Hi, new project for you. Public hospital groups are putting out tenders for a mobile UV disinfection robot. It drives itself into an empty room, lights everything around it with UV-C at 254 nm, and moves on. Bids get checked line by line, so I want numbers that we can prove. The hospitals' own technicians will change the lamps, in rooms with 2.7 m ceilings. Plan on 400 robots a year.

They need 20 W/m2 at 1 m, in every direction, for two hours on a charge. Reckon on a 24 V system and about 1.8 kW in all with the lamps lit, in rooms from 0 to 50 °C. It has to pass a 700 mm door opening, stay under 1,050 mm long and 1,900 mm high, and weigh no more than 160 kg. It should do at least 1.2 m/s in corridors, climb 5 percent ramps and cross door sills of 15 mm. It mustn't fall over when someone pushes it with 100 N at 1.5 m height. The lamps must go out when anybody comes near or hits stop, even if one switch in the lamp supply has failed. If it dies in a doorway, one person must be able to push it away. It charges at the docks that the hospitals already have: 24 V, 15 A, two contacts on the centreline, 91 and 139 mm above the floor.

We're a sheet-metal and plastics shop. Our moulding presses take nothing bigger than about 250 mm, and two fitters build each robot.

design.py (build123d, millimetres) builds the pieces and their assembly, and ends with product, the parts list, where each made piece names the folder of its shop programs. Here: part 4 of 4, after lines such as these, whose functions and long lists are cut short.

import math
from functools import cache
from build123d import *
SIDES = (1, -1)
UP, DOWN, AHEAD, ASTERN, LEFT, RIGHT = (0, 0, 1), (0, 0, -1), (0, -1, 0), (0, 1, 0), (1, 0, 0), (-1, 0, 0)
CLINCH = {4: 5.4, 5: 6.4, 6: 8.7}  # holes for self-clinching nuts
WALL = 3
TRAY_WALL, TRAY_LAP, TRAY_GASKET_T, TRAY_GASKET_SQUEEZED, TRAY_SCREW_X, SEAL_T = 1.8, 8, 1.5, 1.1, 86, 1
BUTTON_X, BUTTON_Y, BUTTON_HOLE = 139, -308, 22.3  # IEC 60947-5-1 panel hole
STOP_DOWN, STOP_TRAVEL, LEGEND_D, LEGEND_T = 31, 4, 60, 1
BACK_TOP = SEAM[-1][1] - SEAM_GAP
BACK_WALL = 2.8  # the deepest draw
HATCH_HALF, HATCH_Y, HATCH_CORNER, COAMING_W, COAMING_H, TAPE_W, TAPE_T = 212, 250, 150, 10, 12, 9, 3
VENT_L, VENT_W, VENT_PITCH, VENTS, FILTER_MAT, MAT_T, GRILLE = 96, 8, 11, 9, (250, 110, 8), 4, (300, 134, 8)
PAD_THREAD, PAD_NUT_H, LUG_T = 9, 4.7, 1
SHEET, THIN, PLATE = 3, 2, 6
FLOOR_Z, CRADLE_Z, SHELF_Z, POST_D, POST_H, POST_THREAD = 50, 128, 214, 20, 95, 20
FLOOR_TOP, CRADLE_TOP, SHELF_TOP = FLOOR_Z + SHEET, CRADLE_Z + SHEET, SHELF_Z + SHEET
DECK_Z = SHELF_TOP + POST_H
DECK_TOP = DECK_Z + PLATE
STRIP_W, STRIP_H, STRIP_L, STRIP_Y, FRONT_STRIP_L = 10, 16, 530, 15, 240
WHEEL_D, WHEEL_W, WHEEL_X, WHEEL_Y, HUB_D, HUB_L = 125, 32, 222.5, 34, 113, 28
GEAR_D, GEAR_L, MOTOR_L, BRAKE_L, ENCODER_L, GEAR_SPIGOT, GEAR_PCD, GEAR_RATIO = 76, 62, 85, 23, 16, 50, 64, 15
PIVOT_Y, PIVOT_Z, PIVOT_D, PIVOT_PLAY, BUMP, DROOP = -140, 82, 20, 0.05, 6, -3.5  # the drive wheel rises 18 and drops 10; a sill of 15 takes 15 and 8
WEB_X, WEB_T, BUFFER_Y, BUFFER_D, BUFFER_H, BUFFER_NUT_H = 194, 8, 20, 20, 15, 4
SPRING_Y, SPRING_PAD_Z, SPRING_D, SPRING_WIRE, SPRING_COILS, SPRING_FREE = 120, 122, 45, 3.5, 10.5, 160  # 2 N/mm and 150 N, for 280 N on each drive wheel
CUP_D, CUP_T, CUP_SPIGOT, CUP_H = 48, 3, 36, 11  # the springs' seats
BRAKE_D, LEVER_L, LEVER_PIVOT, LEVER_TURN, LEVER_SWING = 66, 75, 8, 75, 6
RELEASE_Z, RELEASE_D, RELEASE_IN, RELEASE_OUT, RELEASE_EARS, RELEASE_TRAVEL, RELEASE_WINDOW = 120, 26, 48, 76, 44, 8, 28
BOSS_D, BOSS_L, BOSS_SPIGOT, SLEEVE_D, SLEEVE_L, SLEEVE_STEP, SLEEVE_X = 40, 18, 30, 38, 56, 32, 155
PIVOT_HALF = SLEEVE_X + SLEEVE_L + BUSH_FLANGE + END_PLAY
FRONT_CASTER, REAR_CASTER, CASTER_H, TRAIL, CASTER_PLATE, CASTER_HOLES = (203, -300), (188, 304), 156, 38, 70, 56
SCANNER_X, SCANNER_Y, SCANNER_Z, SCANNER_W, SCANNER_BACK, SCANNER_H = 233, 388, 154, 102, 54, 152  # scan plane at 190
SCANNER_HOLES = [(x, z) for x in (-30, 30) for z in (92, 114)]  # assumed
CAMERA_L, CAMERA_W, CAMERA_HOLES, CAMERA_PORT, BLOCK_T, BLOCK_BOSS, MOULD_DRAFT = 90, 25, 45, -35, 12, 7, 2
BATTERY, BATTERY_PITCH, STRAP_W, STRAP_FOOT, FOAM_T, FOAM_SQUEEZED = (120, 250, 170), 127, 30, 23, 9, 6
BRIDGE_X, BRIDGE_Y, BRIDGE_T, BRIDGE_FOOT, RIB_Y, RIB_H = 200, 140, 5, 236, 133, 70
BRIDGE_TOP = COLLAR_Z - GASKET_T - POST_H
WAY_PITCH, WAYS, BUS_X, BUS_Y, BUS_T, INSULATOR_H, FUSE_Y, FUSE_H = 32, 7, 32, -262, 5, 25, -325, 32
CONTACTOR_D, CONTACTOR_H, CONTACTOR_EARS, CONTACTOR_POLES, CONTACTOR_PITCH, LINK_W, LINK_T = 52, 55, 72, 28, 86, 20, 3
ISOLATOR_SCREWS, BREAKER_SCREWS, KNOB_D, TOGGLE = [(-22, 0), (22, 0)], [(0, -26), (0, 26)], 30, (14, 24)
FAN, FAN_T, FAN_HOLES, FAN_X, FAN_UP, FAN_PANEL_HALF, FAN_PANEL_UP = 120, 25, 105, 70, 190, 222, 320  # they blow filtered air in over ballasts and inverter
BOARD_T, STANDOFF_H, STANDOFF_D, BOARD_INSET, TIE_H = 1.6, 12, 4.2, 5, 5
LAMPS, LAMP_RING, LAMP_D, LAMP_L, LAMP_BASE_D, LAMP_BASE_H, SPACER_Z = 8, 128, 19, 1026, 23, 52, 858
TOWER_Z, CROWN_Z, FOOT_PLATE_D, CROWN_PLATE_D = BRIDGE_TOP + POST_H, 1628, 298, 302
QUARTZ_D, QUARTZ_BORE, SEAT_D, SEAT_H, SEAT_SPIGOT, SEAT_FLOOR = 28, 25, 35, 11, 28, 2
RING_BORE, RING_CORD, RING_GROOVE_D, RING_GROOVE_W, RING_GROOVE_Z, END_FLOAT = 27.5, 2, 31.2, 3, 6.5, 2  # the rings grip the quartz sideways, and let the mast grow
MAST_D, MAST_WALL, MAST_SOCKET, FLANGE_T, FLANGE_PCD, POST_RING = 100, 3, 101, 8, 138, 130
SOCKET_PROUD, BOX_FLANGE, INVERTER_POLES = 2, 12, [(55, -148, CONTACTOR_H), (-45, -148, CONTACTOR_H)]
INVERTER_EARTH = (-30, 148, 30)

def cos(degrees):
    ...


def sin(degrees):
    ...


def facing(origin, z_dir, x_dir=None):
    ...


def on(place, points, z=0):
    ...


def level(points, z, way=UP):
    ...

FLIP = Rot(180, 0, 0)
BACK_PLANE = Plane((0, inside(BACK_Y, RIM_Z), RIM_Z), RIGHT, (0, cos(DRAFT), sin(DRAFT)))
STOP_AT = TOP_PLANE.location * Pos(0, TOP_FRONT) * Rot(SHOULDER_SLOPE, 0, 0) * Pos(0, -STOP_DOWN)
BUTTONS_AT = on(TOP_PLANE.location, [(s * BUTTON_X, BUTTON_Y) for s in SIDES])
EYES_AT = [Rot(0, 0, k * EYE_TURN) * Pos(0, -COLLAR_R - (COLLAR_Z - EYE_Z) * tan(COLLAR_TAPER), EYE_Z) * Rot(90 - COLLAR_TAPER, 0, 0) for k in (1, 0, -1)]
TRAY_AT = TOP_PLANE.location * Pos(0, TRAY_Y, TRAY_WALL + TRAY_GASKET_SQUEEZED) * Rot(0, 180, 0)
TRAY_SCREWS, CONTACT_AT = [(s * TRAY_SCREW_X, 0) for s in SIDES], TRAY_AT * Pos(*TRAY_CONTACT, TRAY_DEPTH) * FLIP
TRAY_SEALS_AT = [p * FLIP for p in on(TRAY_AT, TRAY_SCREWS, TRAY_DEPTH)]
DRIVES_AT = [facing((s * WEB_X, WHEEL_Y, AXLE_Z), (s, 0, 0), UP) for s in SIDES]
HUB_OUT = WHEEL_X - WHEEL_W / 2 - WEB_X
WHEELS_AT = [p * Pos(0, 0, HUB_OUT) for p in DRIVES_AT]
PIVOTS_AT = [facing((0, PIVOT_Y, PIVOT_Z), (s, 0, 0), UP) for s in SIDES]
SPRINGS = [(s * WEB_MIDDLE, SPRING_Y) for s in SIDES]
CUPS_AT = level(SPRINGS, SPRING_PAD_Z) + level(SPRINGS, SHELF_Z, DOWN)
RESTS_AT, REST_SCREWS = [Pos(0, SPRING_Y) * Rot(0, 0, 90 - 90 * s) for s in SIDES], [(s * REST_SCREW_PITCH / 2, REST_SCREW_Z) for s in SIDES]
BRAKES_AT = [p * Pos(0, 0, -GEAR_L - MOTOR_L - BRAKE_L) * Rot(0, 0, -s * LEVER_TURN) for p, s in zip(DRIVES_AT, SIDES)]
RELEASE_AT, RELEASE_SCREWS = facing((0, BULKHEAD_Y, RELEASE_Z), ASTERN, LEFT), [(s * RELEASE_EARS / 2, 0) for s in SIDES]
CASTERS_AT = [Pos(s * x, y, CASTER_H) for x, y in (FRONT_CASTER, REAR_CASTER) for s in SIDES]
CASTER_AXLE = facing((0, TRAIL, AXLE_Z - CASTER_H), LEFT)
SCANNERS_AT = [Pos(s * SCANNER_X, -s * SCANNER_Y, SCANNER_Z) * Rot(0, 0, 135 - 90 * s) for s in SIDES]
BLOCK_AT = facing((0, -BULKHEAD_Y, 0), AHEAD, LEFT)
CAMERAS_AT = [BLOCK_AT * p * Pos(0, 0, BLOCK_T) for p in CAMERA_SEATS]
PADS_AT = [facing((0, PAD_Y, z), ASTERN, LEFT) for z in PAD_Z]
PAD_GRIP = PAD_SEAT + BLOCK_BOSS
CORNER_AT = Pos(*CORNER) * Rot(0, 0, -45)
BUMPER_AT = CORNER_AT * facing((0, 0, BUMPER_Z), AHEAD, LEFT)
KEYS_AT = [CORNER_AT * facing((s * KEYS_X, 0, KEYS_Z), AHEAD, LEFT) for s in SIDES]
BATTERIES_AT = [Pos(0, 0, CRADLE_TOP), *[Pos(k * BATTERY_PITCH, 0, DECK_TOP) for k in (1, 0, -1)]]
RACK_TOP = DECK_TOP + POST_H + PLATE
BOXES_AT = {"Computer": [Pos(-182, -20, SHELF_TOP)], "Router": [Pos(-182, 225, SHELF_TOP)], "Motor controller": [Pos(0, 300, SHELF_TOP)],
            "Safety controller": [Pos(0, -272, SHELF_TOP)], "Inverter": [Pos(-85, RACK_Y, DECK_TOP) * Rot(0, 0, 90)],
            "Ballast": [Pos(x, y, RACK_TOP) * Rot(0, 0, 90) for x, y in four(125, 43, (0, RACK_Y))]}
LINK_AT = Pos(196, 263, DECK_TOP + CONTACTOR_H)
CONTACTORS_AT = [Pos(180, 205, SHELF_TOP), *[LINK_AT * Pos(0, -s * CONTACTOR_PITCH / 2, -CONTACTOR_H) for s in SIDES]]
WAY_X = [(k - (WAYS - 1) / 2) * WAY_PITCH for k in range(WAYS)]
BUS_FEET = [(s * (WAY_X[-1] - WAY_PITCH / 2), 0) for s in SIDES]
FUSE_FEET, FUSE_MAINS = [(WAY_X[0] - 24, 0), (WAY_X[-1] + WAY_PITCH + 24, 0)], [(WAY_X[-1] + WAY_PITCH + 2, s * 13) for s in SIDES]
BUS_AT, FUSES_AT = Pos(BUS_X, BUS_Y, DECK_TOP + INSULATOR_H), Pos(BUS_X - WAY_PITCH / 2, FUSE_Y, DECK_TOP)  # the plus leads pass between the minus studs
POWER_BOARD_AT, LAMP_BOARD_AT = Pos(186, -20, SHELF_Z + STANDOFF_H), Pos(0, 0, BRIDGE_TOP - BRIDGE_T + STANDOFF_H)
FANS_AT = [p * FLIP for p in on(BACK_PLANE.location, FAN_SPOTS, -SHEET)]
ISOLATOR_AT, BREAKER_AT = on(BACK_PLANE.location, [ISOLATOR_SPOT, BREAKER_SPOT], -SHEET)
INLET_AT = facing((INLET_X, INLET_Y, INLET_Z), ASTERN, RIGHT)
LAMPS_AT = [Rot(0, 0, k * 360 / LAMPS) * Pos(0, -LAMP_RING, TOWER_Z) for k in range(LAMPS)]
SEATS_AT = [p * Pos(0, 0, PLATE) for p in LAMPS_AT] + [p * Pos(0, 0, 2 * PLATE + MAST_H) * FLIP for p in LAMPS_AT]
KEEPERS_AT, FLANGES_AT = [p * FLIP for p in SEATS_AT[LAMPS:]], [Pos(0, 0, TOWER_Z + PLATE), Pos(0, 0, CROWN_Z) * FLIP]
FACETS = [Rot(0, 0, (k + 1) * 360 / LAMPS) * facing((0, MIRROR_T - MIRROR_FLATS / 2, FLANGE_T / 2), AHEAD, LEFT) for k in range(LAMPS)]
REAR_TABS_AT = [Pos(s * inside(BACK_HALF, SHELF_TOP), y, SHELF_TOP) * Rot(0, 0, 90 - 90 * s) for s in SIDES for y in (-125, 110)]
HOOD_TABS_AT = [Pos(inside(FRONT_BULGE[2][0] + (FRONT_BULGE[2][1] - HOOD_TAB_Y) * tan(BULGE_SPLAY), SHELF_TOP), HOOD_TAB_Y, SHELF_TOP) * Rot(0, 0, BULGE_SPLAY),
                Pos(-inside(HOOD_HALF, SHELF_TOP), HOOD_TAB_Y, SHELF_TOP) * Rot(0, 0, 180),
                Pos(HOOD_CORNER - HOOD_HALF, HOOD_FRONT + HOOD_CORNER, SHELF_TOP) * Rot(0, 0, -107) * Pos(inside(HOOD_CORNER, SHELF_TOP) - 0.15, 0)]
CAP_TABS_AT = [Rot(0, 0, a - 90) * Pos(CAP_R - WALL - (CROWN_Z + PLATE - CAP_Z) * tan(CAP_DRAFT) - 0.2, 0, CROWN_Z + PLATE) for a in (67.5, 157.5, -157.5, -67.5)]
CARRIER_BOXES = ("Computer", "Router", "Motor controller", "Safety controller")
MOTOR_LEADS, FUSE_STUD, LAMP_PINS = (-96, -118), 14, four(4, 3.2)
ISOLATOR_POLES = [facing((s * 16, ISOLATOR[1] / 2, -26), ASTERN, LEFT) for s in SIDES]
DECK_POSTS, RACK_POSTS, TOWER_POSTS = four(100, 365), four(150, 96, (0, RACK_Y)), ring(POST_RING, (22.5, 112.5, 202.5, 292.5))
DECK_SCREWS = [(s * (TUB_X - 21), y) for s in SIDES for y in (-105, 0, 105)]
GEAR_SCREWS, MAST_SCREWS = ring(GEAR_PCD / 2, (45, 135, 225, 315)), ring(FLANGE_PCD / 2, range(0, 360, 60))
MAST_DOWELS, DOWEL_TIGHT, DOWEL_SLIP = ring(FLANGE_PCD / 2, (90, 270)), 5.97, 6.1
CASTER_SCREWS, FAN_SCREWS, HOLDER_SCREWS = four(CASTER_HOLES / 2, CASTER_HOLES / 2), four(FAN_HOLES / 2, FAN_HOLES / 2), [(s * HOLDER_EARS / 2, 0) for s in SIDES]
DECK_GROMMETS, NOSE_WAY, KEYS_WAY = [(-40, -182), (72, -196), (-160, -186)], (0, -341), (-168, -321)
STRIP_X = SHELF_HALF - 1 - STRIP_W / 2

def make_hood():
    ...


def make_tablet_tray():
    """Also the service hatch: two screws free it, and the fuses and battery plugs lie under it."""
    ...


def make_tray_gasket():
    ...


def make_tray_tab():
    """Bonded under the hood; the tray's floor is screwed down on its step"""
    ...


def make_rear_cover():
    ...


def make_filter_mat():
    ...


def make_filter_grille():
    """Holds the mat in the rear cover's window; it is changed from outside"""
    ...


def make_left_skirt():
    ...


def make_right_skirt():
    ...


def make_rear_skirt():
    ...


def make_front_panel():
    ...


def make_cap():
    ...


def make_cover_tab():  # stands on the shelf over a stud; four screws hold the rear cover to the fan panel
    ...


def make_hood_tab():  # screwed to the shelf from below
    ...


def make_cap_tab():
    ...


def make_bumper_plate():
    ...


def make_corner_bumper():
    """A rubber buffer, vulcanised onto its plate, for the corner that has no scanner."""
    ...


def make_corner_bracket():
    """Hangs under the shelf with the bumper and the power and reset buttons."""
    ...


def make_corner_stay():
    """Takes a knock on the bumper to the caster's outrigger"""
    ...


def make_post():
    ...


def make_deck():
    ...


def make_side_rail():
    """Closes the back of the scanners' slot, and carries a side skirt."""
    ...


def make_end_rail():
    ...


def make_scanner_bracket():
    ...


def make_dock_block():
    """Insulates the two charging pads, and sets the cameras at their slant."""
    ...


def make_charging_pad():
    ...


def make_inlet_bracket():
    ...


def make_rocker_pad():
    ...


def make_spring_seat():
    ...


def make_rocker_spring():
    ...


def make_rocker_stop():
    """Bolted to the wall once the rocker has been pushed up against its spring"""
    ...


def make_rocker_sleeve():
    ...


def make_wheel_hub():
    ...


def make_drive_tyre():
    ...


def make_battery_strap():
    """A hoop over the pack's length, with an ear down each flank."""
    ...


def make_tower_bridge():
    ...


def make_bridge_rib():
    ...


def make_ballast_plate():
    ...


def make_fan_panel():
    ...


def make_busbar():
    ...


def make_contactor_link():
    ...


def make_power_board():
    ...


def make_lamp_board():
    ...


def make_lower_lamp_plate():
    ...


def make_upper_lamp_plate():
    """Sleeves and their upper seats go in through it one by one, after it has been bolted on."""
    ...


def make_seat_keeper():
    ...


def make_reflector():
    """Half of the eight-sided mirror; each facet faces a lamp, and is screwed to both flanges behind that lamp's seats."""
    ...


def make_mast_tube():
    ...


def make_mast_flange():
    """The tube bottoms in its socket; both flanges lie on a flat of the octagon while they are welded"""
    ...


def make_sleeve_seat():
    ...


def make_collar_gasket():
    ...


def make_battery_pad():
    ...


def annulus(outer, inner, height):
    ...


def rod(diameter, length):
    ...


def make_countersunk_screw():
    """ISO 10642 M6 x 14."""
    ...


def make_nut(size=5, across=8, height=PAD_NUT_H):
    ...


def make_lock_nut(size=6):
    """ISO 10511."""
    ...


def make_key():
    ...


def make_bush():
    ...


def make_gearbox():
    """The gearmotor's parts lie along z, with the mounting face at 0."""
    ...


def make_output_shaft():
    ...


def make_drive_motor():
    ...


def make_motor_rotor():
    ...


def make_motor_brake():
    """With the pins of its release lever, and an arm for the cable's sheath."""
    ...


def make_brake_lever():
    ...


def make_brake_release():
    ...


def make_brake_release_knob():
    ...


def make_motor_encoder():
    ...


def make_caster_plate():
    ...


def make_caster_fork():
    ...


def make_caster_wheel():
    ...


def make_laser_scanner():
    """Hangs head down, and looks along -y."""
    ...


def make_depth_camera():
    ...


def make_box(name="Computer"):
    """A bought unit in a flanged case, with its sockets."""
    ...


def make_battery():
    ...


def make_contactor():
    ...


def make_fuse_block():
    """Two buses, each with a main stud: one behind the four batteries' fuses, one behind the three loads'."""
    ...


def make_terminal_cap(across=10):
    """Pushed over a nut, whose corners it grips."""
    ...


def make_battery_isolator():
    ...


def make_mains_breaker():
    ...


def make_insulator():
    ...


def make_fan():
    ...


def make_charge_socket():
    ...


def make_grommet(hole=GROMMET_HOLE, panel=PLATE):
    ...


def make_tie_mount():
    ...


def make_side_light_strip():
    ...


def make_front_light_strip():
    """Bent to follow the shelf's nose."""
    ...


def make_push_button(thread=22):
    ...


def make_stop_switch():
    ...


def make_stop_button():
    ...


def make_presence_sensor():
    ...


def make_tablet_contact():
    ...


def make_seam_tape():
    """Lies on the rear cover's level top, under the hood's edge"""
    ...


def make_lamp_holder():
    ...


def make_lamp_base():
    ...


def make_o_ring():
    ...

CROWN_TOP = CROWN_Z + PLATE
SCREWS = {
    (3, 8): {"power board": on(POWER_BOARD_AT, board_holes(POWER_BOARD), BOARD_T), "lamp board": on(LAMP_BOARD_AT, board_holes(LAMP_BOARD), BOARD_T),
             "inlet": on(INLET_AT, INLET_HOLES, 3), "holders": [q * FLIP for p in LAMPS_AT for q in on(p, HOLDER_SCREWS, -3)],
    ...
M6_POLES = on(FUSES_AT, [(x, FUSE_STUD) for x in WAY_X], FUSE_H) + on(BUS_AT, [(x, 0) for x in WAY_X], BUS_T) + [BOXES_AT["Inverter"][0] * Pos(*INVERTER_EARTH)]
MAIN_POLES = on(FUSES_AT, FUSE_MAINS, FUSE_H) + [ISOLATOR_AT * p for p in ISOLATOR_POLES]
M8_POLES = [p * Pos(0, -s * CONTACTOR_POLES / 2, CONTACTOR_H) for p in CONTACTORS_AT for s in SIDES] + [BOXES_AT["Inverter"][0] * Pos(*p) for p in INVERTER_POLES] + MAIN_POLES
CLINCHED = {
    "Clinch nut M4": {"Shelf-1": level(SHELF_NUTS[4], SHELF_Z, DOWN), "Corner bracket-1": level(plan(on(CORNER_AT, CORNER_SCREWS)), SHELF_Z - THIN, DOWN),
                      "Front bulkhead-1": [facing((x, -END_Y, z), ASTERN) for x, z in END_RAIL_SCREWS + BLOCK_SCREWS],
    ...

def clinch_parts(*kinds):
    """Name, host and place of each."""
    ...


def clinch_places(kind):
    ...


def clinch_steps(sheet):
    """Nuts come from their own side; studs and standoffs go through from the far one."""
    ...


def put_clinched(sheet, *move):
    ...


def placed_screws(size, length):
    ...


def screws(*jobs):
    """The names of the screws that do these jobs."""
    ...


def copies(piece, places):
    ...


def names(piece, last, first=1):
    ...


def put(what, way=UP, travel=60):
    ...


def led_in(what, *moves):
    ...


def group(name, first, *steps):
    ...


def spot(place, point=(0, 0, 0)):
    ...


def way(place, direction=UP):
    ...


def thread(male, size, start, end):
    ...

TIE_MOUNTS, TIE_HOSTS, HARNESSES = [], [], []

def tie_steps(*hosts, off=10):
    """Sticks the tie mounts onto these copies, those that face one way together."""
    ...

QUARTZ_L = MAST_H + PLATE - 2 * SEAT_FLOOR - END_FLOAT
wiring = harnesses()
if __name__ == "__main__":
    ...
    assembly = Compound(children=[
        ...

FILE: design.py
        *copies(make_rocker_pad(), CUPS_AT[:2]),  # Rocker pad
        *copies(make_spring_seat(), CUPS_AT),  # Spring seat
        *copies(make_rocker_spring(), level(SPRINGS, SPRING_PAD_Z + CUP_T)),  # Rocker spring
        *copies(make_rocker_stop(), RESTS_AT),  # Rocker stop
        *copies(make_rocker_sleeve(), [p * Pos(0, 0, SLEEVE_X) for p in PIVOTS_AT]),  # Rocker sleeve
        *copies(make_bush(), [p * end for p in PIVOTS_AT for end in (Pos(0, 0, SLEEVE_X) * FLIP, Pos(0, 0, SLEEVE_X + SLEEVE_L))]),  # Rocker bush
        *copies(annulus(30, 8.4, 2), [p * Pos(0, 0, PIVOT_HALF) for p in PIVOTS_AT]),  # Pivot washer
        *copies(make_gearbox(), DRIVES_AT),  # Planetary gearbox
        *copies(make_output_shaft(), DRIVES_AT),  # Output shaft
        *copies(annulus(42, 31.1, 12), [p * Pos(0, 0, z) for p in DRIVES_AT for z in (-28, -13)]),  # Output bearing outer ring
        *copies(annulus(31, 20, 12), [p * Pos(0, 0, z) for p in DRIVES_AT for z in (-28, -13)]),  # Output bearing inner ring
        *copies(annulus(42, 20.1, 5), DRIVES_AT),  # Lip seal
        *copies(make_drive_motor(), DRIVES_AT),  # Drive motor stator
        *copies(make_motor_rotor(), DRIVES_AT),  # Drive motor rotor
        *copies(make_motor_brake(), BRAKES_AT),  # Motor brake
        *copies(make_brake_lever(), BRAKES_AT),  # Brake lever
        RELEASE_AT * make_brake_release(),  # Brake release-1
        RELEASE_AT * Pos(0, 0, RELEASE_OUT) * make_brake_release_knob(),  # Brake release knob-1
        *copies(make_motor_encoder(), BRAKES_AT),  # Motor encoder
        *copies(make_key(), DRIVES_AT),  # Wheel key
        *copies(make_wheel_hub(), WHEELS_AT),  # Wheel hub
        *copies(make_drive_tyre(), WHEELS_AT),  # Drive tyre
        *copies(annulus(25, 6.4, 2), [p * Pos(0, 0, HUB_L) for p in WHEELS_AT]),  # Wheel washer
        *copies(make_caster_plate(), CASTERS_AT),  # Caster plate
        *copies(make_caster_fork(), CASTERS_AT),  # Caster fork
        *copies(make_caster_wheel(), [p * CASTER_AXLE for p in CASTERS_AT]),  # Caster wheel
        *copies(make_side_rail(), [Pos(), Rot(0, 0, 180)]),  # Side rail
        *copies(make_end_rail(), [Pos(), Rot(0, 0, 180)]),  # End rail
        *copies(make_laser_scanner(), SCANNERS_AT),  # Safety laser scanner
        *copies(make_scanner_bracket(), SCANNERS_AT),  # Scanner bracket
        BLOCK_AT * make_dock_block(),  # Dock block-1
        *copies(make_depth_camera(), CAMERAS_AT),  # Depth camera
        *copies(make_charging_pad(), PADS_AT),  # Charging pad
        *copies(rod(5, -60), [p * Pos(0, 0, 52.5) for p in PADS_AT]),  # Pad stud
        *copies(make_nut(), [p * Pos(0, 0, PAD_GRIP + z) for z in (0, PAD_NUT_H + LUG_T) for p in PADS_AT]),  # Pad nut
        CORNER_AT * make_corner_bracket(),  # Corner bracket-1
        Pos(0, 0, CASTER_H + PLATE) * make_corner_stay(),  # Corner stay-1
        BUMPER_AT * make_bumper_plate(),  # Bumper plate-1
        BUMPER_AT * make_corner_bumper(),  # Corner bumper-1
        KEYS_AT[0] * make_push_button(16),  # Power button-1
        KEYS_AT[1] * make_push_button(16),  # Reset button-1
        make_inlet_bracket(),  # Inlet bracket-1
        INLET_AT * make_charge_socket(),  # Charge socket-1
        *copies(make_box("Computer"), BOXES_AT["Computer"]),  # Computer
        *copies(make_box("Router"), BOXES_AT["Router"]),  # Router
        *copies(make_box("Motor controller"), BOXES_AT["Motor controller"]),  # Motor controller
        *copies(make_box("Safety controller"), BOXES_AT["Safety controller"]),  # Safety controller
        POWER_BOARD_AT * make_power_board(),  # Power board-1
        *copies(make_side_light_strip(), level([(s * STRIP_X, STRIP_Y) for s in SIDES], SHELF_Z)),  # Side light strip
        Pos(0, 0, SHELF_Z) * make_front_light_strip(),  # Front light strip-1
        make_left_skirt(),  # Left skirt-1
        make_right_skirt(),  # Right skirt-1
        make_rear_skirt(),  # Rear skirt-1
        make_front_panel(),  # Front panel-1
        *copies(make_post(), level(DECK_POSTS, SHELF_TOP) + level(RACK_POSTS, DECK_TOP) + level(TOWER_POSTS, BRIDGE_TOP)),  # Post
        Pos(0, 0, DECK_Z) * make_deck(),  # Deck-1
        *copies(make_countersunk_screw(), level(DECK_SCREWS, DECK_TOP)),  # Deck screw
        *copies(make_grommet(), level(DECK_GROMMETS, DECK_Z)),  # Grommet
        *copies(make_battery(), BATTERIES_AT),  # Battery
        *copies(make_battery_strap(), BATTERIES_AT),  # Battery strap
        *copies(make_battery_pad(), [p * Pos(0, 0, BATTERY[2] + FOAM_SQUEEZED - FOAM_T) for p in BATTERIES_AT]),  # Battery pad
        *copies(make_contactor(), CONTACTORS_AT),  # Contactor
        FUSES_AT * make_fuse_block(),  # Fuse block-1
        *copies(make_insulator(), on(BUS_AT, BUS_FEET, -INSULATOR_H)),  # Busbar insulator
        BUS_AT * make_busbar(),  # Busbar-1
        *copies(make_box("Inverter"), BOXES_AT["Inverter"]),  # Inverter
        *copies(make_lock_nut(6), [p * Pos(0, 0, LUG_T) for p in M6_POLES]),  # Terminal nut M6
        *copies(make_lock_nut(8), [p * Pos(0, 0, LINK_T if k in (3, 4) else LUG_T) for k, p in enumerate(M8_POLES)]),  # Terminal nut M8
        *copies(make_terminal_cap(10), [p * Pos(0, 0, LUG_T) for p in M6_POLES[:2 * WAYS]]),  # Terminal cap M6
        *copies(make_terminal_cap(13), [p * Pos(0, 0, LUG_T) for p in MAIN_POLES]),  # Terminal cap M8
        LINK_AT * Rot(0, 0, 90) * make_contactor_link(),  # Contactor link-1
        ISOLATOR_AT * make_battery_isolator(),  # Battery isolator-1
        BREAKER_AT * make_mains_breaker(),  # Mains breaker-1
        Pos(0, 0, RACK_TOP - PLATE) * make_ballast_plate(),  # Ballast plate-1
        *copies(make_box("Ballast"), BOXES_AT["Ballast"]),  # Ballast
        make_fan_panel(),  # Fan panel-1
        *copies(make_fan(), FANS_AT),  # Fan
        *copies(make_lock_nut(4), [q for p in FANS_AT for q in on(p, FAN_SCREWS, FAN_T)]),  # Fan nut
        make_tower_bridge(),  # Tower bridge-1
        *copies(make_bridge_rib(), [facing((0, s * RIB_Y, BRIDGE_TOP - BRIDGE_T), AHEAD, LEFT) for s in SIDES]),  # Bridge rib
        LAMP_BOARD_AT * make_lamp_board(),  # Lamp board-1
        *copies(annulus(STANDOFF_D, 3, STANDOFF_H), clinch_places("Standoff")),  # Standoff
        *copies(make_tie_mount(), TIE_MOUNTS),  # Tie mount
        make_rear_cover(),  # Rear cover-1
        make_hood(),  # Hood-1
        *copies(make_cover_tab(), REAR_TABS_AT),  # Cover tab
        *copies(make_hood_tab(), HOOD_TABS_AT),  # Hood tab
        Pos(0, 0, BACK_TOP - WALL + BACK_WALL) * make_seam_tape(),  # Seam tape-1
        BACK_PLANE.location * Pos(0, FAN_UP, (BACK_WALL - MAT_T) / 2) * make_filter_mat(),  # Filter mat-1
        BACK_PLANE.location * Pos(0, 0, BACK_WALL) * make_filter_grille(),  # Filter grille-1
        TRAY_AT * make_tablet_tray(),  # Tablet tray-1
        TRAY_AT * Pos(0, 0, TRAY_WALL) * make_tray_gasket(),  # Tray gasket-1
        *copies(make_tray_tab(), [TRAY_AT, TRAY_AT * Rot(0, 0, 180)]),  # Tray tab
        *copies(annulus(9, 4.1, SEAL_T), TRAY_SEALS_AT),  # Sealing washer
        CONTACT_AT * make_tablet_contact(),  # Tablet contact-1
        STOP_AT * annulus(LEGEND_D, BUTTON_HOLE, LEGEND_T),  # Stop disc-1
        STOP_AT * Pos(0, 0, LEGEND_T) * make_stop_switch(),  # Emergency stop switch-1
        STOP_AT * Pos(0, 0, LEGEND_T) * make_stop_button(),  # Emergency stop button-1
        *copies(make_push_button(), BUTTONS_AT),  # Hood button
        *copies(make_nut(22, 25, 4), [p * Pos(0, 0, -WALL) * FLIP for p in (STOP_AT, *BUTTONS_AT)]),  # Panel nut M22
        *copies(make_presence_sensor(), EYES_AT),  # Presence sensor
        *copies(make_nut(16, 19, 3), [p * Pos(0, 0, -THIN) * FLIP for p in KEYS_AT] + [p * Pos(0, 0, -WALL - 0.25) * FLIP for p in EYES_AT] + [CONTACT_AT * Pos(0, 0, -TRAY_WALL) * FLIP]),  # Panel nut M16
        Pos(0, 0, TOWER_Z) * make_collar_gasket(),  # Collar gasket-1
        Pos(0, 0, TOWER_Z + PLATE) * make_lower_lamp_plate(),  # Lower lamp plate-1
        Pos(0, 0, CROWN_Z) * FLIP * make_upper_lamp_plate(),  # Upper lamp plate-1
        Pos(0, 0, TOWER_Z + PLATE + FLANGE_T / 2) * make_mast_tube(),  # Mast tube-1
        *copies(make_mast_flange(), FLANGES_AT),  # Mast flange
        *copies(rod(6, 12), level(MAST_DOWELS, TOWER_Z + PLATE + FLANGE_T, DOWN) + level(MAST_DOWELS, CROWN_Z - FLANGE_T)),  # Mast dowel
        *copies(make_reflector(), [FLANGES_AT[0] * Rot(0, 0, a) for a in (0, 180)]),  # Reflector
        *copies(make_lamp_holder(), LAMPS_AT),  # Lamp holder
        *copies(make_sleeve_seat(), SEATS_AT),  # Sleeve seat
        *copies(make_seat_keeper(), KEEPERS_AT),  # Seat keeper
        *copies(make_o_ring(), [p * Pos(0, 0, RING_GROOVE_Z + RING_GROOVE_W / 2) for p in SEATS_AT]),  # Sleeve ring
        *copies(make_lamp_base(), LAMPS_AT),  # Lamp base
        *copies(annulus(LAMP_D, LAMP_D - 2, LAMP_L - 2 * LAMP_BASE_H), [p * Pos(0, 0, LAMP_BASE_H) for p in LAMPS_AT]),  # UV lamp tube
        *copies(rod(LAMP_BASE_D, LAMP_BASE_H), [p * Pos(0, 0, LAMP_L - LAMP_BASE_H) for p in LAMPS_AT]),  # Lamp tip
        *copies(annulus(LAMP_BASE_D, LAMP_D, 10), [p * Pos(0, 0, SPACER_Z - TOWER_Z) for p in LAMPS_AT]),  # Lamp spacer
        *copies(annulus(QUARTZ_D, QUARTZ_BORE, QUARTZ_L), [p * Pos(0, 0, PLATE + SEAT_FLOOR) for p in LAMPS_AT]),  # Quartz sleeve
        make_cap(),  # Cap-1

        *copies(make_cap_tab(), CAP_TABS_AT),  # Cap tab
        *placed_screws(3, 8),  # Screw M3x8
        *placed_screws(4, 8),  # Screw M4x8
        *placed_screws(4, 12),  # Screw M4x12
        *placed_screws(4, 20),  # Screw M4x20
        *placed_screws(5, 10),  # Screw M5x10
        *placed_screws(5, 16),  # Screw M5x16
        *placed_screws(6, 10),  # Screw M6x10
        *placed_screws(6, 12),  # Screw M6x12
        *placed_screws(6, 16),  # Screw M6x16
        *placed_screws(8, 16),  # Screw M8x16
        *placed_screws(8, 20),  # Screw M8x20
    ])

    MADE = {
        ("ABS", "white paint"): ["Hood", "Rear cover", "Left skirt", "Right skirt", "Rear skirt", "Front panel", "Cap", "Tablet tray"],
        ("mild steel S235", "dark grey paint"): ["Left wall", "Right wall", "Front floor", "Rear floor", "Front bulkhead", "Rear bulkhead", "Battery cradle", "Shelf", "Caster outrigger",
                                                 "Rear outrigger", "Outrigger gusset", "Shaft boss", "Rocker pad", "Rocker sleeve", "Tower bridge", "Bridge rib"],
        ("structural steel S355", "dark grey paint"): ["Rocker web"],
        ("steel DC01", "black paint"): ["Side rail", "End rail", "Corner bracket", "Corner stay"],
        ("steel DC01", "zinc steel"): ["Scanner bracket", "Inlet bracket", "Battery strap", "Fan panel", "Cap tab", "Hood tab", "Tray tab"],
        ("steel DC01", "white paint"): ["Filter grille"],
        ("spring steel", "zinc steel"): ["Rocker spring"],
        ("stainless steel 303", "stainless steel"): ["Pivot shaft"],
        ("stainless steel 304", "stainless steel"): ["Cover tab", "Seat keeper"],
        ("aluminium 6061-T6", "aluminium"): ["Deck", "Post", "Wheel hub", "Ballast plate", "Mast tube", "Mast flange", "Upper lamp plate"],
        ("aluminium 1050-H14", "polished aluminium"): ["Reflector"],
        ("aluminium 6061-T6", "white paint"): ["Lower lamp plate"],
        ("mild steel S235", "zinc steel"): ["Bumper plate", "Rocker stop"],
        ("acetal (POM)", "black plastic"): ["Spring seat"],
        ("PC-ABS V0", "black plastic"): ["Dock block"],
        ("rubber EPDM", "black rubber"): ["Corner bumper"],
        ("PTFE", "white plastic"): ["Sleeve seat"],
        ("TPU", "grey rubber"): ["Drive tyre"],
        ("brass C360", "brass"): ["Charging pad"],
        ("copper", "tin"): ["Busbar", "Contactor link"],
        ("foam", "white foam"): ["Battery pad", "Collar gasket", "Tray gasket"],
        ("foam", "black foam"): ["Filter mat"],  # open cells, 30 to the inch
        ("FR4", "green plastic"): ["Power board", "Lamp board"],
    }
    GEARMOTOR = "brushless servo motor 24 V 250 W 3500 rpm with planetary gearbox 15:1, spring brake 1 N m with hand release lever, and safety encoder"
    RELEASE = "pull control with twist lock, position switch and two Bowden cables"
    CASTER = "swivel caster 125 x 32, 100 kg, double ball race, plate 70 x 70"
    LAMP = f"UV-C amalgam lamp 180 W 254 nm, {LAMP_D} x {LAMP_L}, G10q"  # ordered to length
    STOP = "emergency stop switch 22 mm, 2 NC, twist to release"
    BOUGHT = {  # what it is sold as, finish, grams
        "Planetary gearbox": (GEARMOTOR, "steel", 1050), "Output shaft": (GEARMOTOR, "steel", 420), "Drive motor stator": (GEARMOTOR, "black paint", 1350),
        "Drive motor rotor": (GEARMOTOR, "steel", 560), "Motor brake": (GEARMOTOR, "blackened steel", 400), "Motor encoder": (GEARMOTOR, "black plastic", 40),
        "Output bearing outer ring": (GEARMOTOR, "steel", 42), "Output bearing inner ring": (GEARMOTOR, "steel", 27), "Lip seal": (GEARMOTOR, "black rubber", 8),
        "Brake lever": (GEARMOTOR, "zinc steel", 40), "Brake release": (RELEASE, "zinc steel", 190), "Brake release knob": (RELEASE, "black plastic", 30),
        "Caster plate": (CASTER, "zinc steel", 220), "Caster fork": (CASTER, "#8a9294 paint", 400), "Caster wheel": (CASTER, "#66727a rubber", 380),
        "Rocker bush": ("flanged plain bush ISO 3547, 20 x 23 x 21.5", "bronze", 20), "Wheel key": ("parallel key DIN 6885 A 5 x 5 x 20", "steel", 4),
        "Pivot washer": ("wide washer 8.4 x 30 x 2", "stainless steel", 10), "Wheel washer": ("wide washer 6.4 x 25 x 2", "stainless steel", 7),
        "Rocker buffer": ("rubber buffer 20 x 15 with M6 x 6 stud", "black rubber", 11), "Rocker bump buffer": ("rubber buffer 20 x 10 with M6 x 6 stud", "black rubber", 9),
        "Safety laser scanner": ("safety laser scanner 270 degrees, 24 V 8 W (SICK S300)", "black plastic", 1200),
        "Depth camera": ("depth camera 90 x 25 x 25, USB 5 V 2 W", "black plastic", 72),
        "Computer": ("fanless computer 24 V 35 W with CAN, two RS-422 ports and inertial sensor", "dark grey paint", 900), "Router": ("Wi-Fi router 24 V 5 W", "light grey plastic", 160),
        "Motor controller": ("two-channel brushless motor controller 24 V 2 x 30 A with two STO inputs, safe brake outputs, separate logic supply and precharge", "aluminium", 650),
        "Safety controller": ("safety controller 24 V 4 W, two channels, with contactor feedback and speed monitor", "yellow plastic", 380),
        "Battery": ("lithium NMC battery 24 V 50 Ah, 120 x 250 x 170, with protection board, thermistor and fuse", "#27405e plastic", 9400),
        "Contactor": ("sealed DC contactor 150 A, coil 24 V 4 W with suppressor and mirror contact", "black plastic", 400),
        "Fuse block": ("fuse block 32 V with two buses, seven ways: 4 x 40 A; 30 A, 20 A, 100 A", "black plastic", 740),
        "Battery isolator": ("battery isolator switch 48 V 200 A, rotary, lockable, for panel mounting", "#c0202a plastic", 230),
        "Mains breaker": ("two-pole breaker 230 V 10 A with 30 mA RCD and sealed toggle, for panel mounting", "light grey plastic", 190),
        "Terminal cap M6": ("push-on insulating cap for an M6 nut", "black rubber", 1), "Terminal cap M8": ("push-on insulating cap for an M8 nut", "red rubber", 1.5),
        "Busbar insulator": ("standoff insulator M6 x 25", "red plastic", 24),
        "Inverter": ("sine inverter 24 V to 230 V 2000 W with inrush limiter and self-resetting overload cut-out, neutral bonded to its earth stud", "aluminium", 5200),
        "Ballast": ("twin electronic lamp ballast 230 V, 2 x 180 W, preheat, with lamps-lit contact", "aluminium", 1300),
        "Fan": ("fan 120 x 25, 24 V 4 W", "black plastic", 160), "Charge socket": ("latching twist power socket, D size, 20 A", "black plastic", 25),
        "Grommet": ("rubber grommet for a 56 hole in 6 mm", "black rubber", 10), "Tie mount": ("self-adhesive cable tie mount 19 x 19", "white plastic", 1),
        "Nose grommet": ("rubber grommet for a 44 hole in 3 mm", "black rubber", 5), "Corner grommet": ("rubber grommet for a 24 hole in 3 mm", "black rubber", 3),
        "Side light strip": ("RGB LED strip in silicone diffuser 10 x 16 x 530, 24 V 6 W", "#a8f58c plastic", 90),
        "Front light strip": ("RGB LED strip in silicone diffuser 10 x 16 x 245, 24 V 3 W", "#a8f58c plastic", 42),
        "Power button": ("push button 16 mm, blue", "#2a62c9 plastic", 12), "Reset button": ("push button 16 mm, yellow", "yellow plastic", 12),
        "Hood button": ("push button 22 mm with ring light", "stainless steel", 30), "Stop disc": ("emergency stop legend disc 60", "#f2b705 plastic", 3),
        "Emergency stop switch": (STOP, "#f2b705 plastic", 25), "Emergency stop button": (STOP, "#c0202a plastic", 12),
        "Panel nut M22": ("panel nut M22 x 1", "nickel", 5), "Panel nut M16": ("panel nut M16 x 1", "nickel", 3),
        "Presence sensor": ("infrared presence sensor 24 V with oval window, M16, contact closed only while powered and clear", "#16305c plastic", 8),
        "Tablet contact": ("sealed two-pole spring charging contact 5 V 2 A, M16", "light grey plastic", 6), "Sealing washer": ("bonded sealing washer 4.1 x 9 x 1", "stainless steel", 0.4),
        "Seam tape": (f"self-adhesive closed-cell foam tape {TAPE_W} x {TAPE_T}", "white foam", 2),
        "Lamp holder": ("ceramic lamp holder G10q", "white ceramic", 28), "Lamp base": (LAMP, "white ceramic", 35), "UV lamp tube": (LAMP, "clear", 125),
        "Lamp tip": (LAMP, "white ceramic", 25), "Lamp spacer": (LAMP, "white ceramic", 4), "Quartz sleeve": (f"quartz tube {QUARTZ_D} x {QUARTZ_BORE} x {QUARTZ_L}", "clear", 270),
    }
    MATERIALS = {"UV lamp tube": "glass", "Quartz sleeve": "glass", "Grommet": "rubber", "Nose grommet": "rubber", "Corner grommet": "rubber",
                 "Rocker buffer": "rubber", "Rocker bump buffer": "rubber", "Sleeve ring": "silicone", "Terminal cap M6": "rubber", "Terminal cap M8": "rubber",
                 "Seam tape": "foam"}  # the glass is fused quartz, and the buffers' studs are steel
    STANDARD = {"Set screw": "ISO4026 M6x10 with nylon patch", "Pad stud": "ROD M5x60", "Pad nut": "ISO4032 M5", "Terminal nut M6": "ISO7040 M6", "Terminal nut M8": "ISO7040 M8",
                "Fan nut": "ISO10511 M4", "Clinch stud M4": "STUD M4x35", "Clinch stud M6": "STUD M6x16", **{f"Clinch nut M{size}": f"CLINCH M{size}" for size in CLINCH},
                "Mast dowel": "ISO2338 6x12", "Deck screw": "ISO10642 M6x14 with nylon patch", "Standoff": "STANDOFF M3x12", "Sleeve ring": f"ORING {RING_BORE}x{RING_CORD}",
                **{f"Screw M{size}x{length}": f"ISO7380 M{size}x{length} with nylon patch" for size, length in SCREWS}}  # DIN 267-28: liquid thread lock would crack the ABS
    THREADS = {
        "Planetary gearbox": [thread(False, 5, (x, y, 0), (x, y, -13)) for x, y in GEAR_SCREWS],
        "Output shaft": [thread(False, 6, (0, 0, HUB_OUT + HUB_L - 1), (0, 0, HUB_OUT + HUB_L - 18))],
        "Panel nut M22": [thread(False, 22, (0, 0, 0), (0, 0, 4))],
        "Panel nut M16": [thread(False, 16, (0, 0, 0), (0, 0, 3))],
        **{name: [thread(True, 6, (0, 0, 0), (0, 0, 6))] for name in ("Rocker buffer", "Rocker bump buffer")},
        "Safety laser scanner": [thread(False, 5, (x, SCANNER_BACK, z), (x, SCANNER_BACK - 9, z)) for x, z in SCANNER_HOLES],
        "Depth camera": [thread(False, 3, (0, s * CAMERA_HOLES / 2, 0), (0, s * CAMERA_HOLES / 2, 7)) for s in SIDES],
        "Busbar insulator": [thread(True, 6, (0, 0, 0), (0, 0, -PLATE)), thread(False, 6, (0, 0, INSULATOR_H), (0, 0, INSULATOR_H - 8))],
        "Fuse block": [thread(True, 6, (x, FUSE_STUD, FUSE_H), (x, FUSE_STUD, FUSE_H + 12)) for x in WAY_X] + [thread(True, 8, (x, y, FUSE_H), (x, y, FUSE_H + 14)) for x, y in FUSE_MAINS],
        "Battery isolator": [thread(False, 4, (x, y, 0), (x, y, -8)) for x, y in ISOLATOR_SCREWS] + [thread(True, 8, spot(p), spot(p, (0, 0, 14))) for p in ISOLATOR_POLES],
        "Mains breaker": [thread(False, 3, (x, y, 0), (x, y, -8)) for x, y in BREAKER_SCREWS],
        "Contactor": [thread(True, 8, (0, s * CONTACTOR_POLES / 2, CONTACTOR_H), (0, s * CONTACTOR_POLES / 2, CONTACTOR_H + 14)) for s in SIDES],
        "Inverter": [thread(True, size, (x, y, z), (x, y, z + 14)) for size, (x, y, z) in zip((8, 8, 6), [*INVERTER_POLES, INVERTER_EARTH])],
        **{name: [thread(True, size, (0, 0, 0), (0, 0, -12))] for name, size in
           (("Power button", 16), ("Reset button", 16), ("Presence sensor", 16), ("Tablet contact", 16), ("Hood button", 22), ("Emergency stop switch", 22))},
    }
    pieces = {name: {"folder": name.lower().replace(" ", "_"), "material": material, "finish": finish} for (material, finish), kind in MADE.items() for name in kind}
    pieces |= {name: {"bought": sold, "finish": finish, "grams": grams} for name, (sold, finish, grams) in BOUGHT.items()}
    pieces |= {name: {"bought": sold} for name, sold in STANDARD.items()}
    for name in pieces:
        pieces[name] |= {word: table[name] for word, table in (("threads", THREADS), ("material", MATERIALS)) if name in table}

    HANDS = [(1, "left", LEFT, RIGHT), (2, "right", RIGHT, LEFT)]
    MAIN_NUTS = names("Terminal nut M8", len(M8_POLES))[-len(MAIN_POLES):]
    CORNERS = list(enumerate(("front left", "front right", "rear left", "rear right"), 1))

    def gearmotor_case(k):
        return [f"{part}-{k}" for part in ("Planetary gearbox", "Drive motor stator", "Motor brake", "Motor encoder", "Lip seal")] + names("Output bearing outer ring", 2 * k, 2 * k - 1)

    def gearmotor_output(k):
        return [f"Output shaft-{k}", *names("Output bearing inner ring", 2 * k, 2 * k - 1)]

    def outriggers(k):
        return [(f"{pad}-{k}", f"Outrigger gusset-{n}", f"Outrigger gusset-{n + len(CASTERS_AT)}") for pad, n in (("Caster outrigger", k), ("Rear outrigger", k + 2))]

    def caster(k):
        return [f"Caster {part}-{k}" for part in ("plate", "fork", "wheel")]

    def bowden_cable(side, s, brake):
        """Its sheath, from the release's case to the brake's arm, and its wire, from the knob's rod to the lever."""
        sheath = [["chassis", spot(RELEASE_AT, (s * 6, 4, -RELEASE_IN)), AHEAD], ["chassis", (s * 92, 150, 92), AHEAD], [f"{side} rocker", spot(brake, (LEVER_L, 0, BRAKE_L)), way(brake, DOWN)]]
        wire = [["release knob", spot(RELEASE_AT, (s * 2, 0, RELEASE_OUT - 50)), AHEAD], *sheath, [f"{side} brake lever", spot(brake, (LEVER_L, 0, LEVER_PIVOT - 2)), way(brake, DOWN)]]
        return [{"d": 5, "finish": "black plastic", "through": sheath}, {"d": 1.5, "finish": "steel", "through": wire}]

    def lamp(k):
        return [f"{part}-{k}" for part in ("Lamp base", "UV lamp tube", "Lamp tip", "Lamp spacer")]

    def seated(k):
        return [group(f"seat {k}", f"Sleeve seat-{k}", put(f"Sleeve ring-{k}", way(SEATS_AT[k - 1]), 10)), put(f"@seat {k}")]

    def strapped(k):
        return [put(f"Battery-{k}", UP, 220), group(f"strap {k}", f"Battery strap-{k}", put(f"Battery pad-{k}", DOWN, 200)), put(f"@strap {k}", UP, 220)]

    order = [
        {"put": ["Left wall-1"]}, *clinch_steps("Left wall-1"), put("Shaft boss-1", LEFT), *put_clinched("Battery cradle-1", RIGHT), *put_clinched("Right wall-1", RIGHT), put("Shaft boss-2", RIGHT),
        put(["Front floor-1", "Rear floor-1"], DOWN), *put_clinched("Front bulkhead-1", UP, 180), *put_clinched("Rear bulkhead-1", UP, 180),
        *[put(part, out) for k, _, out, _ in HANDS for pair in outriggers(k) for part in pair], *put_clinched("Shelf-1", UP, 120),
        put(["Nose grommet-1", "Corner grommet-1"]), put(names("Rocker bump buffer", 2), DOWN), put(names("Post", 4)), put(screws("under shelf"), DOWN, 30),
        put(names("Spring seat", 4, 3), DOWN), put(screws("spring seat 3", "spring seat 4"), DOWN), put(["Brake release-1", "Brake release knob-1"], ASTERN), put(screws("release"), ASTERN, 110),
        put("Pivot shaft-1", LEFT, 450), put(names("Set screw", 2), DOWN, 20),
        *[step for k, side, out, back in HANDS for step in (
            group(f"{side} wheel", f"Wheel hub-{k}", {"put": [f"Drive tyre-{k}"], "in_place": "poured"}),
            group(f"{side} rocker", f"Rocker web-{k}", put(f"Rocker sleeve-{k}", back), put(f"Rocker pad-{k}"), put(f"Rocker bush-{2 * k - 1}", back), put(f"Rocker bush-{2 * k}", out),
                  put([*gearmotor_case(k), *gearmotor_output(k), f"Drive motor rotor-{k}", f"Brake lever-{k}"], back), put(screws(f"gearbox {k}"), out), put(f"Wheel key-{k}", UP, 10),
                  put(f"@{side} wheel", out), put(f"Wheel washer-{k}", out), put(screws(f"wheel {k}"), out), put(f"Spring seat-{k}"), put(screws(f"spring seat {k}"))),
            led_in([f"@{side} rocker"], (out, SLEEVE_L + 6), (ASTERN, 17), (DOWN, 220)), put(f"Pivot washer-{k}", out), put(screws("pivot")[k - 1], out),
            put(f"Rocker spring-{k}", out),  # it goes in slack while the rocker hangs down
            group(f"{side} stop", f"Rocker stop-{k}", put(f"Rocker buffer-{k}")), led_in([f"@{side} stop"], (out, 10), (DOWN, 120)), put(screws(f"rocker stop {k}"), out, 120),
            *[step for n in (k, k + 2) for step in (put(caster(n), DOWN), put(screws(f"caster {n}"), DOWN, 170))], *put_clinched(f"Side rail-{k}", out))],
        put(screws("side rails")), *put_clinched("End rail-1", ASTERN), put(screws("end rails")[:2], ASTERN), *put_clinched("End rail-2", AHEAD), put(screws("end rails")[2:], AHEAD),
        group("dock", "Dock block-1", put(names("Depth camera", 2), AHEAD), put(screws("cameras"), ASTERN), put(names("Charging pad", 2), AHEAD),
              put(names("Pad stud", 2), ASTERN), put(names("Pad nut", 2), ASTERN), put(names("Pad nut", 4, 3), ASTERN)),  # wired on the bench; its leads go ahead of it through the nose grommet
        led_in(["@dock"], (AHEAD, 24), (LEFT, 400)), put(screws("dock block"), AHEAD),
        group("bumper", "Bumper plate-1", put("Corner bumper-1", way(BUMPER_AT))),
        group("corner", "Corner bracket-1", *clinch_steps("Corner bracket-1"), put("Corner stay-1", ASTERN), put("@bumper", way(BUMPER_AT)), put(screws("bumper"), way(BUMPER_AT, DOWN)),
              put(["Power button-1", "Reset button-1"], way(KEYS_AT[0])), put(names("Panel nut M16", 2), way(KEYS_AT[0], DOWN))),
        put("@corner", AHEAD, 120), put(screws("corner", "stay"), UP, 80),
        put("Left skirt-1", LEFT), put("Right skirt-1", RIGHT), put(screws("skirts")),
        put("Front panel-1", AHEAD, 100), put("Rear skirt-1", ASTERN, 100), put(screws("end panels")),
        put("Side light strip-1", LEFT), put("Side light strip-2", RIGHT), put("Front light strip-1", AHEAD),
        *[step for k, p in enumerate(SCANNERS_AT, 1) for step in (
            group(f"scanner {k}", f"Safety laser scanner-{k}", put(f"Scanner bracket-{k}", way(p, ASTERN)), put(screws(f"scanner {k}"), way(p, ASTERN))), put(f"@scanner {k}", UP, 100))],
        put(screws("scanner feet")),
        put("Inlet bracket-1"), put(screws("inlet bracket")), put("Charge socket-1", ASTERN), put(screws("inlet"), ASTERN),
        put([f"{name}-1" for name in (*CARRIER_BOXES, "Power board", "Contactor")]), put(screws(*CARRIER_BOXES, "power board", "drive contactor")),
        *tie_steps("Left wall-1", "Right wall-1", off=40), *tie_steps("Shelf-1", "Safety controller-1", "Router-1"),
        *strapped(1), put(screws("lower strap")), put(screws("chassis earth")), put(names("Terminal nut M8", 2)),
        group("deck", "Deck-1", put(names("Grommet", len(DECK_GROMMETS))), put(names("Post", 8, 5)), put(screws("under deck"), DOWN), put(names("Busbar insulator", 2)),
              *put_clinched("Busbar-1"), put(screws("busbar")), put(["Fuse block-1", "Inverter-1", *names("Contactor", 3, 2)], UP, 120),
              put(screws("fuse block", "Inverter", "lamp contactors")), put("Contactor link-1")),
        put("@deck"), put(names("Deck screw", len(DECK_SCREWS))), put(screws("deck")),
        *[step for k in (2, 3, 4) for step in strapped(k)], put(screws("upper straps")),
        group("bridge", "Tower bridge-1", *clinch_steps("Tower bridge-1"), put("Bridge rib-1", ASTERN), put("Bridge rib-2", AHEAD), put(names("Post", 12, 9)), put(screws("under bridge"), DOWN)),
        put("@bridge", UP, 220), put(screws("bridge")), put("Lamp board-1", UP, 110), *tie_steps("Deck-1", "Tower bridge-1", *names("Bridge rib", 2)), put(screws("lamp board")),
        put(names("Terminal nut M6", len(M6_POLES))), put(names("Terminal cap M6", 2 * WAYS)), put(names("Terminal nut M8", len(M8_POLES) - len(MAIN_POLES), 3)),
        group("rack", "Ballast plate-1", *tie_steps("Ballast plate-1")), put("@rack"), put(screws("rack")), put(names("Ballast", 4)),
        group("fans", "Fan panel-1", *clinch_steps("Fan panel-1"), put([*names("Fan", 2), "Battery isolator-1", "Mains breaker-1"], way(FANS_AT[0])), put(names("Fan nut", 8), way(FANS_AT[0])),
              put(screws("isolator", "breaker"), way(BACK_PLANE.location))),
        put("@fans", ASTERN), put(screws("fan panel")), put(screws("Ballast")), put(screws("earth")),
        *[put(part, way(pole), 30) for pole, *parts in zip(MAIN_POLES, MAIN_NUTS, names("Terminal cap M8", len(MAIN_POLES))) for part in parts],
        group("rear cover", "Rear cover-1", put(names("Cover tab", 4), DOWN), put("Seam tape-1")), led_in(["@rear cover"], (UP, 14), (ASTERN, 16), (UP, 440)),
        *[put(part, way(BACK_PLANE.location)) for part in ("Filter mat-1", "Filter grille-1", screws("rear cover"))],
        group("tower", "Mast tube-1", put("Mast flange-1", DOWN), put("Mast flange-2"), put(names("Mast dowel", 2), DOWN), put(names("Mast dowel", 4, 3)),
              put("Reflector-1", (cos(180 / LAMPS), sin(180 / LAMPS), 0), 120), put("Reflector-2", (-cos(180 / LAMPS), -sin(180 / LAMPS), 0), 120),
              *[put(screws(f"facet {k}"), way(facet)) for k, facet in enumerate(FACETS)], put("Upper lamp plate-1"), put(screws("mast head")),
              put("Lower lamp plate-1", DOWN), put(screws("mast foot"), DOWN), put("Collar gasket-1", DOWN), *tie_steps("Lower lamp plate-1"),
              put(names("Lamp holder", LAMPS), DOWN), put(screws("holders"), DOWN), put(screws("tower earth"), DOWN)),
        put("@tower"), *[led_in([screw], (UP, 24), ((x / POST_RING, y / POST_RING, 0), 80)) for screw, (x, y) in zip(screws("tower"), TOWER_POSTS)],
        group("hood", "Hood-1", *[step for tab in names("Hood tab", 3) + names("Tray tab", 2) for step in put_clinched(tab, DOWN)], *tie_steps("Hood-1"),
              *[step for k, p in enumerate(EYES_AT, 1) for step in (put(f"Presence sensor-{k}", way(p)), put(f"Panel nut M16-{k + 2}", way(p, DOWN), 20))],
              put("Stop disc-1", way(STOP_AT)), put(["Emergency stop switch-1", "Emergency stop button-1"], way(STOP_AT)), put("Panel nut M22-1", way(STOP_AT, DOWN)),
              put(names("Hood button", 2), way(BUTTONS_AT[0])), put(names("Panel nut M22", 3, 2), way(BUTTONS_AT[0], DOWN))),
        put("@hood", UP, CROWN_TOP), put(screws("hood"), DOWN, SHELF_Z),
        group("tray", "Tablet tray-1", put("Tray gasket-1", way(TRAY_AT)), put("Tablet contact-1", way(CONTACT_AT)), put("Panel nut M16-6", way(TRAY_AT))),
        *[put(part, way(CONTACT_AT)) for part in ("@tray", names("Sealing washer", 2), screws("tray"))],
        *[step for k in range(1, LAMPS + 1) for step in (*seated(k), put(f"Quartz sleeve-{k}", UP, LAMP_L), *seated(LAMPS + k))], put(names("Seat keeper", LAMPS)), put(screws("keepers")),
        *[put(lamp(k), UP, LAMP_L) for k in range(1, LAMPS + 1)],  # a lamp is changed with only the cap off, under a ceiling of 2.7 m
        group("cap", "Cap-1", *[step for tab in names("Cap tab", 4) for step in put_clinched(tab, DOWN)]), put("@cap"),
        *[led_in([screw], (DOWN, 22), (way(tab, LEFT), 80)) for screw, tab in zip(screws("cap"), CAP_TABS_AT)],
    ]

    welds = [  # MAG fillet welds; the mast is TIG welded
        ["Corner stay-1", "Corner bracket-1"],
        *[[wall, other] for wall in ("Left wall-1", "Right wall-1") for other in ("Front floor-1", "Rear floor-1", "Front bulkhead-1", "Rear bulkhead-1", "Battery cradle-1", "Shelf-1")],
        *[pair for k, side, _, _ in HANDS for pair in (
            *[[part, f"{side.title()} wall-1"] for part in (f"Shaft boss-{k}", *sum(outriggers(k), ()))],
            *[[gusset, other] for outrigger, *gussets in outriggers(k) for gusset in gussets for other in (outrigger, "Shelf-1")],
            [f"Rocker sleeve-{k}", f"Rocker web-{k}"], [f"Rocker pad-{k}", f"Rocker web-{k}"],
            [f"Bridge rib-{k}", "Tower bridge-1"], [f"Mast flange-{k}", "Mast tube-1"])]]
    pressed = [*[[name, host] for name, host, _ in clinch_parts(*CLINCHED)],
               *[[f"{inner}-{k}", f"{outer}-{(k + 1) // 2}"] for inner, outer in (("Rocker bush", "Rocker sleeve"), ("Mast dowel", "Mast flange"))
                 for k in range(1, 5)],  # the bushes come oversize for an H7 bore, and are drawn nominal
               *[[f"Sleeve ring-{k + 1}", other] for k in range(2 * LAMPS) for other in (f"Sleeve seat-{k + 1}", f"Quartz sleeve-{k % LAMPS + 1}")],  # rubber, squeezed by a fifth
               *zip(names("Terminal cap M6", 2 * WAYS), names("Terminal nut M6", 2 * WAYS)), *zip(names("Terminal cap M8", len(MAIN_POLES)), MAIN_NUTS),
               *zip(names("Lamp base", LAMPS), names("Lamp holder", LAMPS))]  # the lamps' pins are gripped by sprung contacts, and pull out by hand
    bonded = [*[[part, "Rear cover-1"] for part in names("Cover tab", 4) + ["Seam tape-1"]], *[[tab, "Hood-1"] for tab in names("Hood tab", 3) + names("Tray tab", 2)],
              ["Collar gasket-1", "Lower lamp plate-1"], ["Tray gasket-1", "Tablet tray-1"],
              *[[tab, "Cap-1"] for tab in names("Cap tab", 4)], *zip(names("Battery pad", 4), names("Battery strap", 4)),
              *[[strip, "Shelf-1"] for strip in names("Side light strip", 2) + ["Front light strip-1"]], *zip(names("Tie mount", len(TIE_HOSTS)), TIE_HOSTS)]

    product = {
        "name": "UV disinfection mobile robot",
        "yearly": 400,
        "pieces": pieces,
        "bodies": {
            "chassis": ["Left wall-1"],
            **{f"{side} rocker": [f"Rocker web-{k}", f"Rocker pad-{k}", f"Rocker sleeve-{k}", *names("Rocker bush", 2 * k, 2 * k - 1), *gearmotor_case(k), f"Spring seat-{k}",
                                  *screws(f"gearbox {k}", f"spring seat {k}")] for k, side, _, _ in HANDS},
            **{f"{side} wheel": [f"Wheel hub-{k}", f"Drive tyre-{k}", f"Wheel key-{k}", f"Wheel washer-{k}", *gearmotor_output(k), *screws(f"wheel {k}")] for k, side, _, _ in HANDS},
            **{f"{side} rotor": [f"Drive motor rotor-{k}"] for k, side, _, _ in HANDS},
            **{f"{corner} fork": [f"Caster fork-{k}"] for k, corner in CORNERS},
            **{f"{corner} caster": [f"Caster wheel-{k}"] for k, corner in CORNERS},
            **{f"{side} brake lever": [f"Brake lever-{k}"] for k, side, _, _ in HANDS},
            "release knob": ["Brake release knob-1"],
            "stop button": ["Emergency stop button-1"],
        },
        "joins": [*[[*pair, how] for how, pairs in (("weld", welds), ("press", pressed), ("glue", bonded)) for pair in pairs],
                  *[[f"Drive tyre-{k}", f"Wheel hub-{k}", "overmould"] for k in (1, 2)], ["Corner bumper-1", "Bumper plate-1", "overmould"]],
        "joints": [
            *[joint for (k, side, _, _), drive, pivot, brake in zip(HANDS, DRIVES_AT, PIVOTS_AT, BRAKES_AT) for joint in (
                {"name": f"{side} rocker", "type": "hinge", "on": "chassis", "moves": f"{side} rocker", "at": spot(pivot, (0, 0, SLEEVE_X + SLEEVE_L / 2)), "axis": LEFT,
                 "range": [DROOP, BUMP], "holds_by": "load"},  # only an uneven floor moves it
                {"name": f"{side} brake lever", "type": "hinge", "on": f"{side} rocker", "moves": f"{side} brake lever", "at": spot(brake, (0, 0, LEVER_PIVOT)), "axis": way(brake, AHEAD),
                 "range": [0, LEVER_SWING]},
                {"name": f"{side} wheel", "type": "hinge", "on": f"{side} rocker", "moves": f"{side} wheel", "at": spot(drive, (0, 0, WHEEL_X - WEB_X)), "axis": LEFT},
                {"name": f"{side} rotor", "type": "hinge", "on": f"{side} rocker", "moves": f"{side} rotor", "at": spot(drive, (0, 0, -GEAR_L - MOTOR_L / 2)), "axis": LEFT})],
            *[joint for (k, corner), place in zip(CORNERS, CASTERS_AT) for joint in (
                {"name": f"{corner} swivel", "type": "hinge", "on": "chassis", "moves": f"{corner} fork", "at": spot(place, (0, 0, -11)), "axis": UP},
                {"name": f"{corner} caster", "type": "hinge", "on": f"{corner} fork", "moves": f"{corner} caster", "at": spot(place * CASTER_AXLE), "axis": LEFT})],
            {"name": "emergency stop", "type": "slide", "on": "chassis", "moves": "stop button", "at": spot(STOP_AT), "axis": way(STOP_AT, DOWN), "range": [0, STOP_TRAVEL],
             "holds_by": ["Emergency stop switch-1", "Emergency stop button-1"]},  # it latches, and a twist lets it go
            {"name": "brake release", "type": "slide", "on": "chassis", "moves": "release knob", "at": spot(RELEASE_AT, (0, 0, RELEASE_OUT)), "axis": ASTERN, "range": [0, RELEASE_TRAVEL],
             "holds_by": ["Brake release-1", "Brake release knob-1"]},  # it lifts both brakes without power, and a twist locks it
        ],
        "stops": [{"joint": f"{side} rocker", "at": angle, "between": [f"Rocker web-{k}", f"{buffer}-{k}"]} for k, side, _, _ in HANDS
                  for angle, buffer in ((BUMP, "Rocker bump buffer"), (DROOP, "Rocker buffer"))],
        "springs": [{"copy": f"Rocker spring-{k}", "from": [f"{side} rocker", spot(CUPS_AT[k - 1], (0, 0, CUP_T))], "to": ["chassis", spot(CUPS_AT[k + 1], (0, 0, CUP_T))]} for k, side, _, _ in HANDS],
        "cables": [cable for (_, side, _, _), s, brake in zip(HANDS, SIDES, BRAKES_AT) for cable in bowden_cable(side, s, brake)],
        "couples": [{"follows": f"{side} rotor", "drive": f"{side} wheel", "ratio": GEAR_RATIO, "between": [f"Drive motor rotor-{k}", f"Output shaft-{k}"], "unit": True} for k, side, _, _ in HANDS]
        + [{"follows": f"{side} brake lever", "drive": "brake release", "ratio": LEVER_SWING / RELEASE_TRAVEL, "cable": True} for k, side, _, _ in HANDS],
        "drives": [{"joint": f"{side} wheel", "by": [f"Drive motor stator-{k}", f"Drive motor rotor-{k}"], "rated": 9, "peak": 20, "speed": 1380, "brake": True} for k, side, _, _ in HANDS],
        "rolls": {"along": AHEAD, "wheels": [*[[f"{side} wheel", f"Drive tyre-{k}"] for k, side, _, _ in HANDS], *[[f"{corner} caster", f"Caster wheel-{k}"] for k, corner in CORNERS]]},
        "harnesses": wiring,
        "order": order,
        "show": [
            {"move": {"roll": 500}, "seconds": 1.5},
            {"light": True, "seconds": 1},
            {"move": {"roll": 800}, "seconds": 1},
            {"move": {f"{corner} swivel": 180 for _, corner in CORNERS}, "seconds": 1},
            {"move": {"roll": 0}, "seconds": 1.5},
            {"move": {"emergency stop": STOP_TRAVEL}, "light": False, "seconds": 0.5},
            {"move": {"brake release": RELEASE_TRAVEL}, "seconds": 0.5},
        ],
        "spec": {"size": [660, 930, 1710], "grams": 148000, "volts": 24, "watts": 1800, "run_hours": 2, "celsius": [0, 50]},
    }
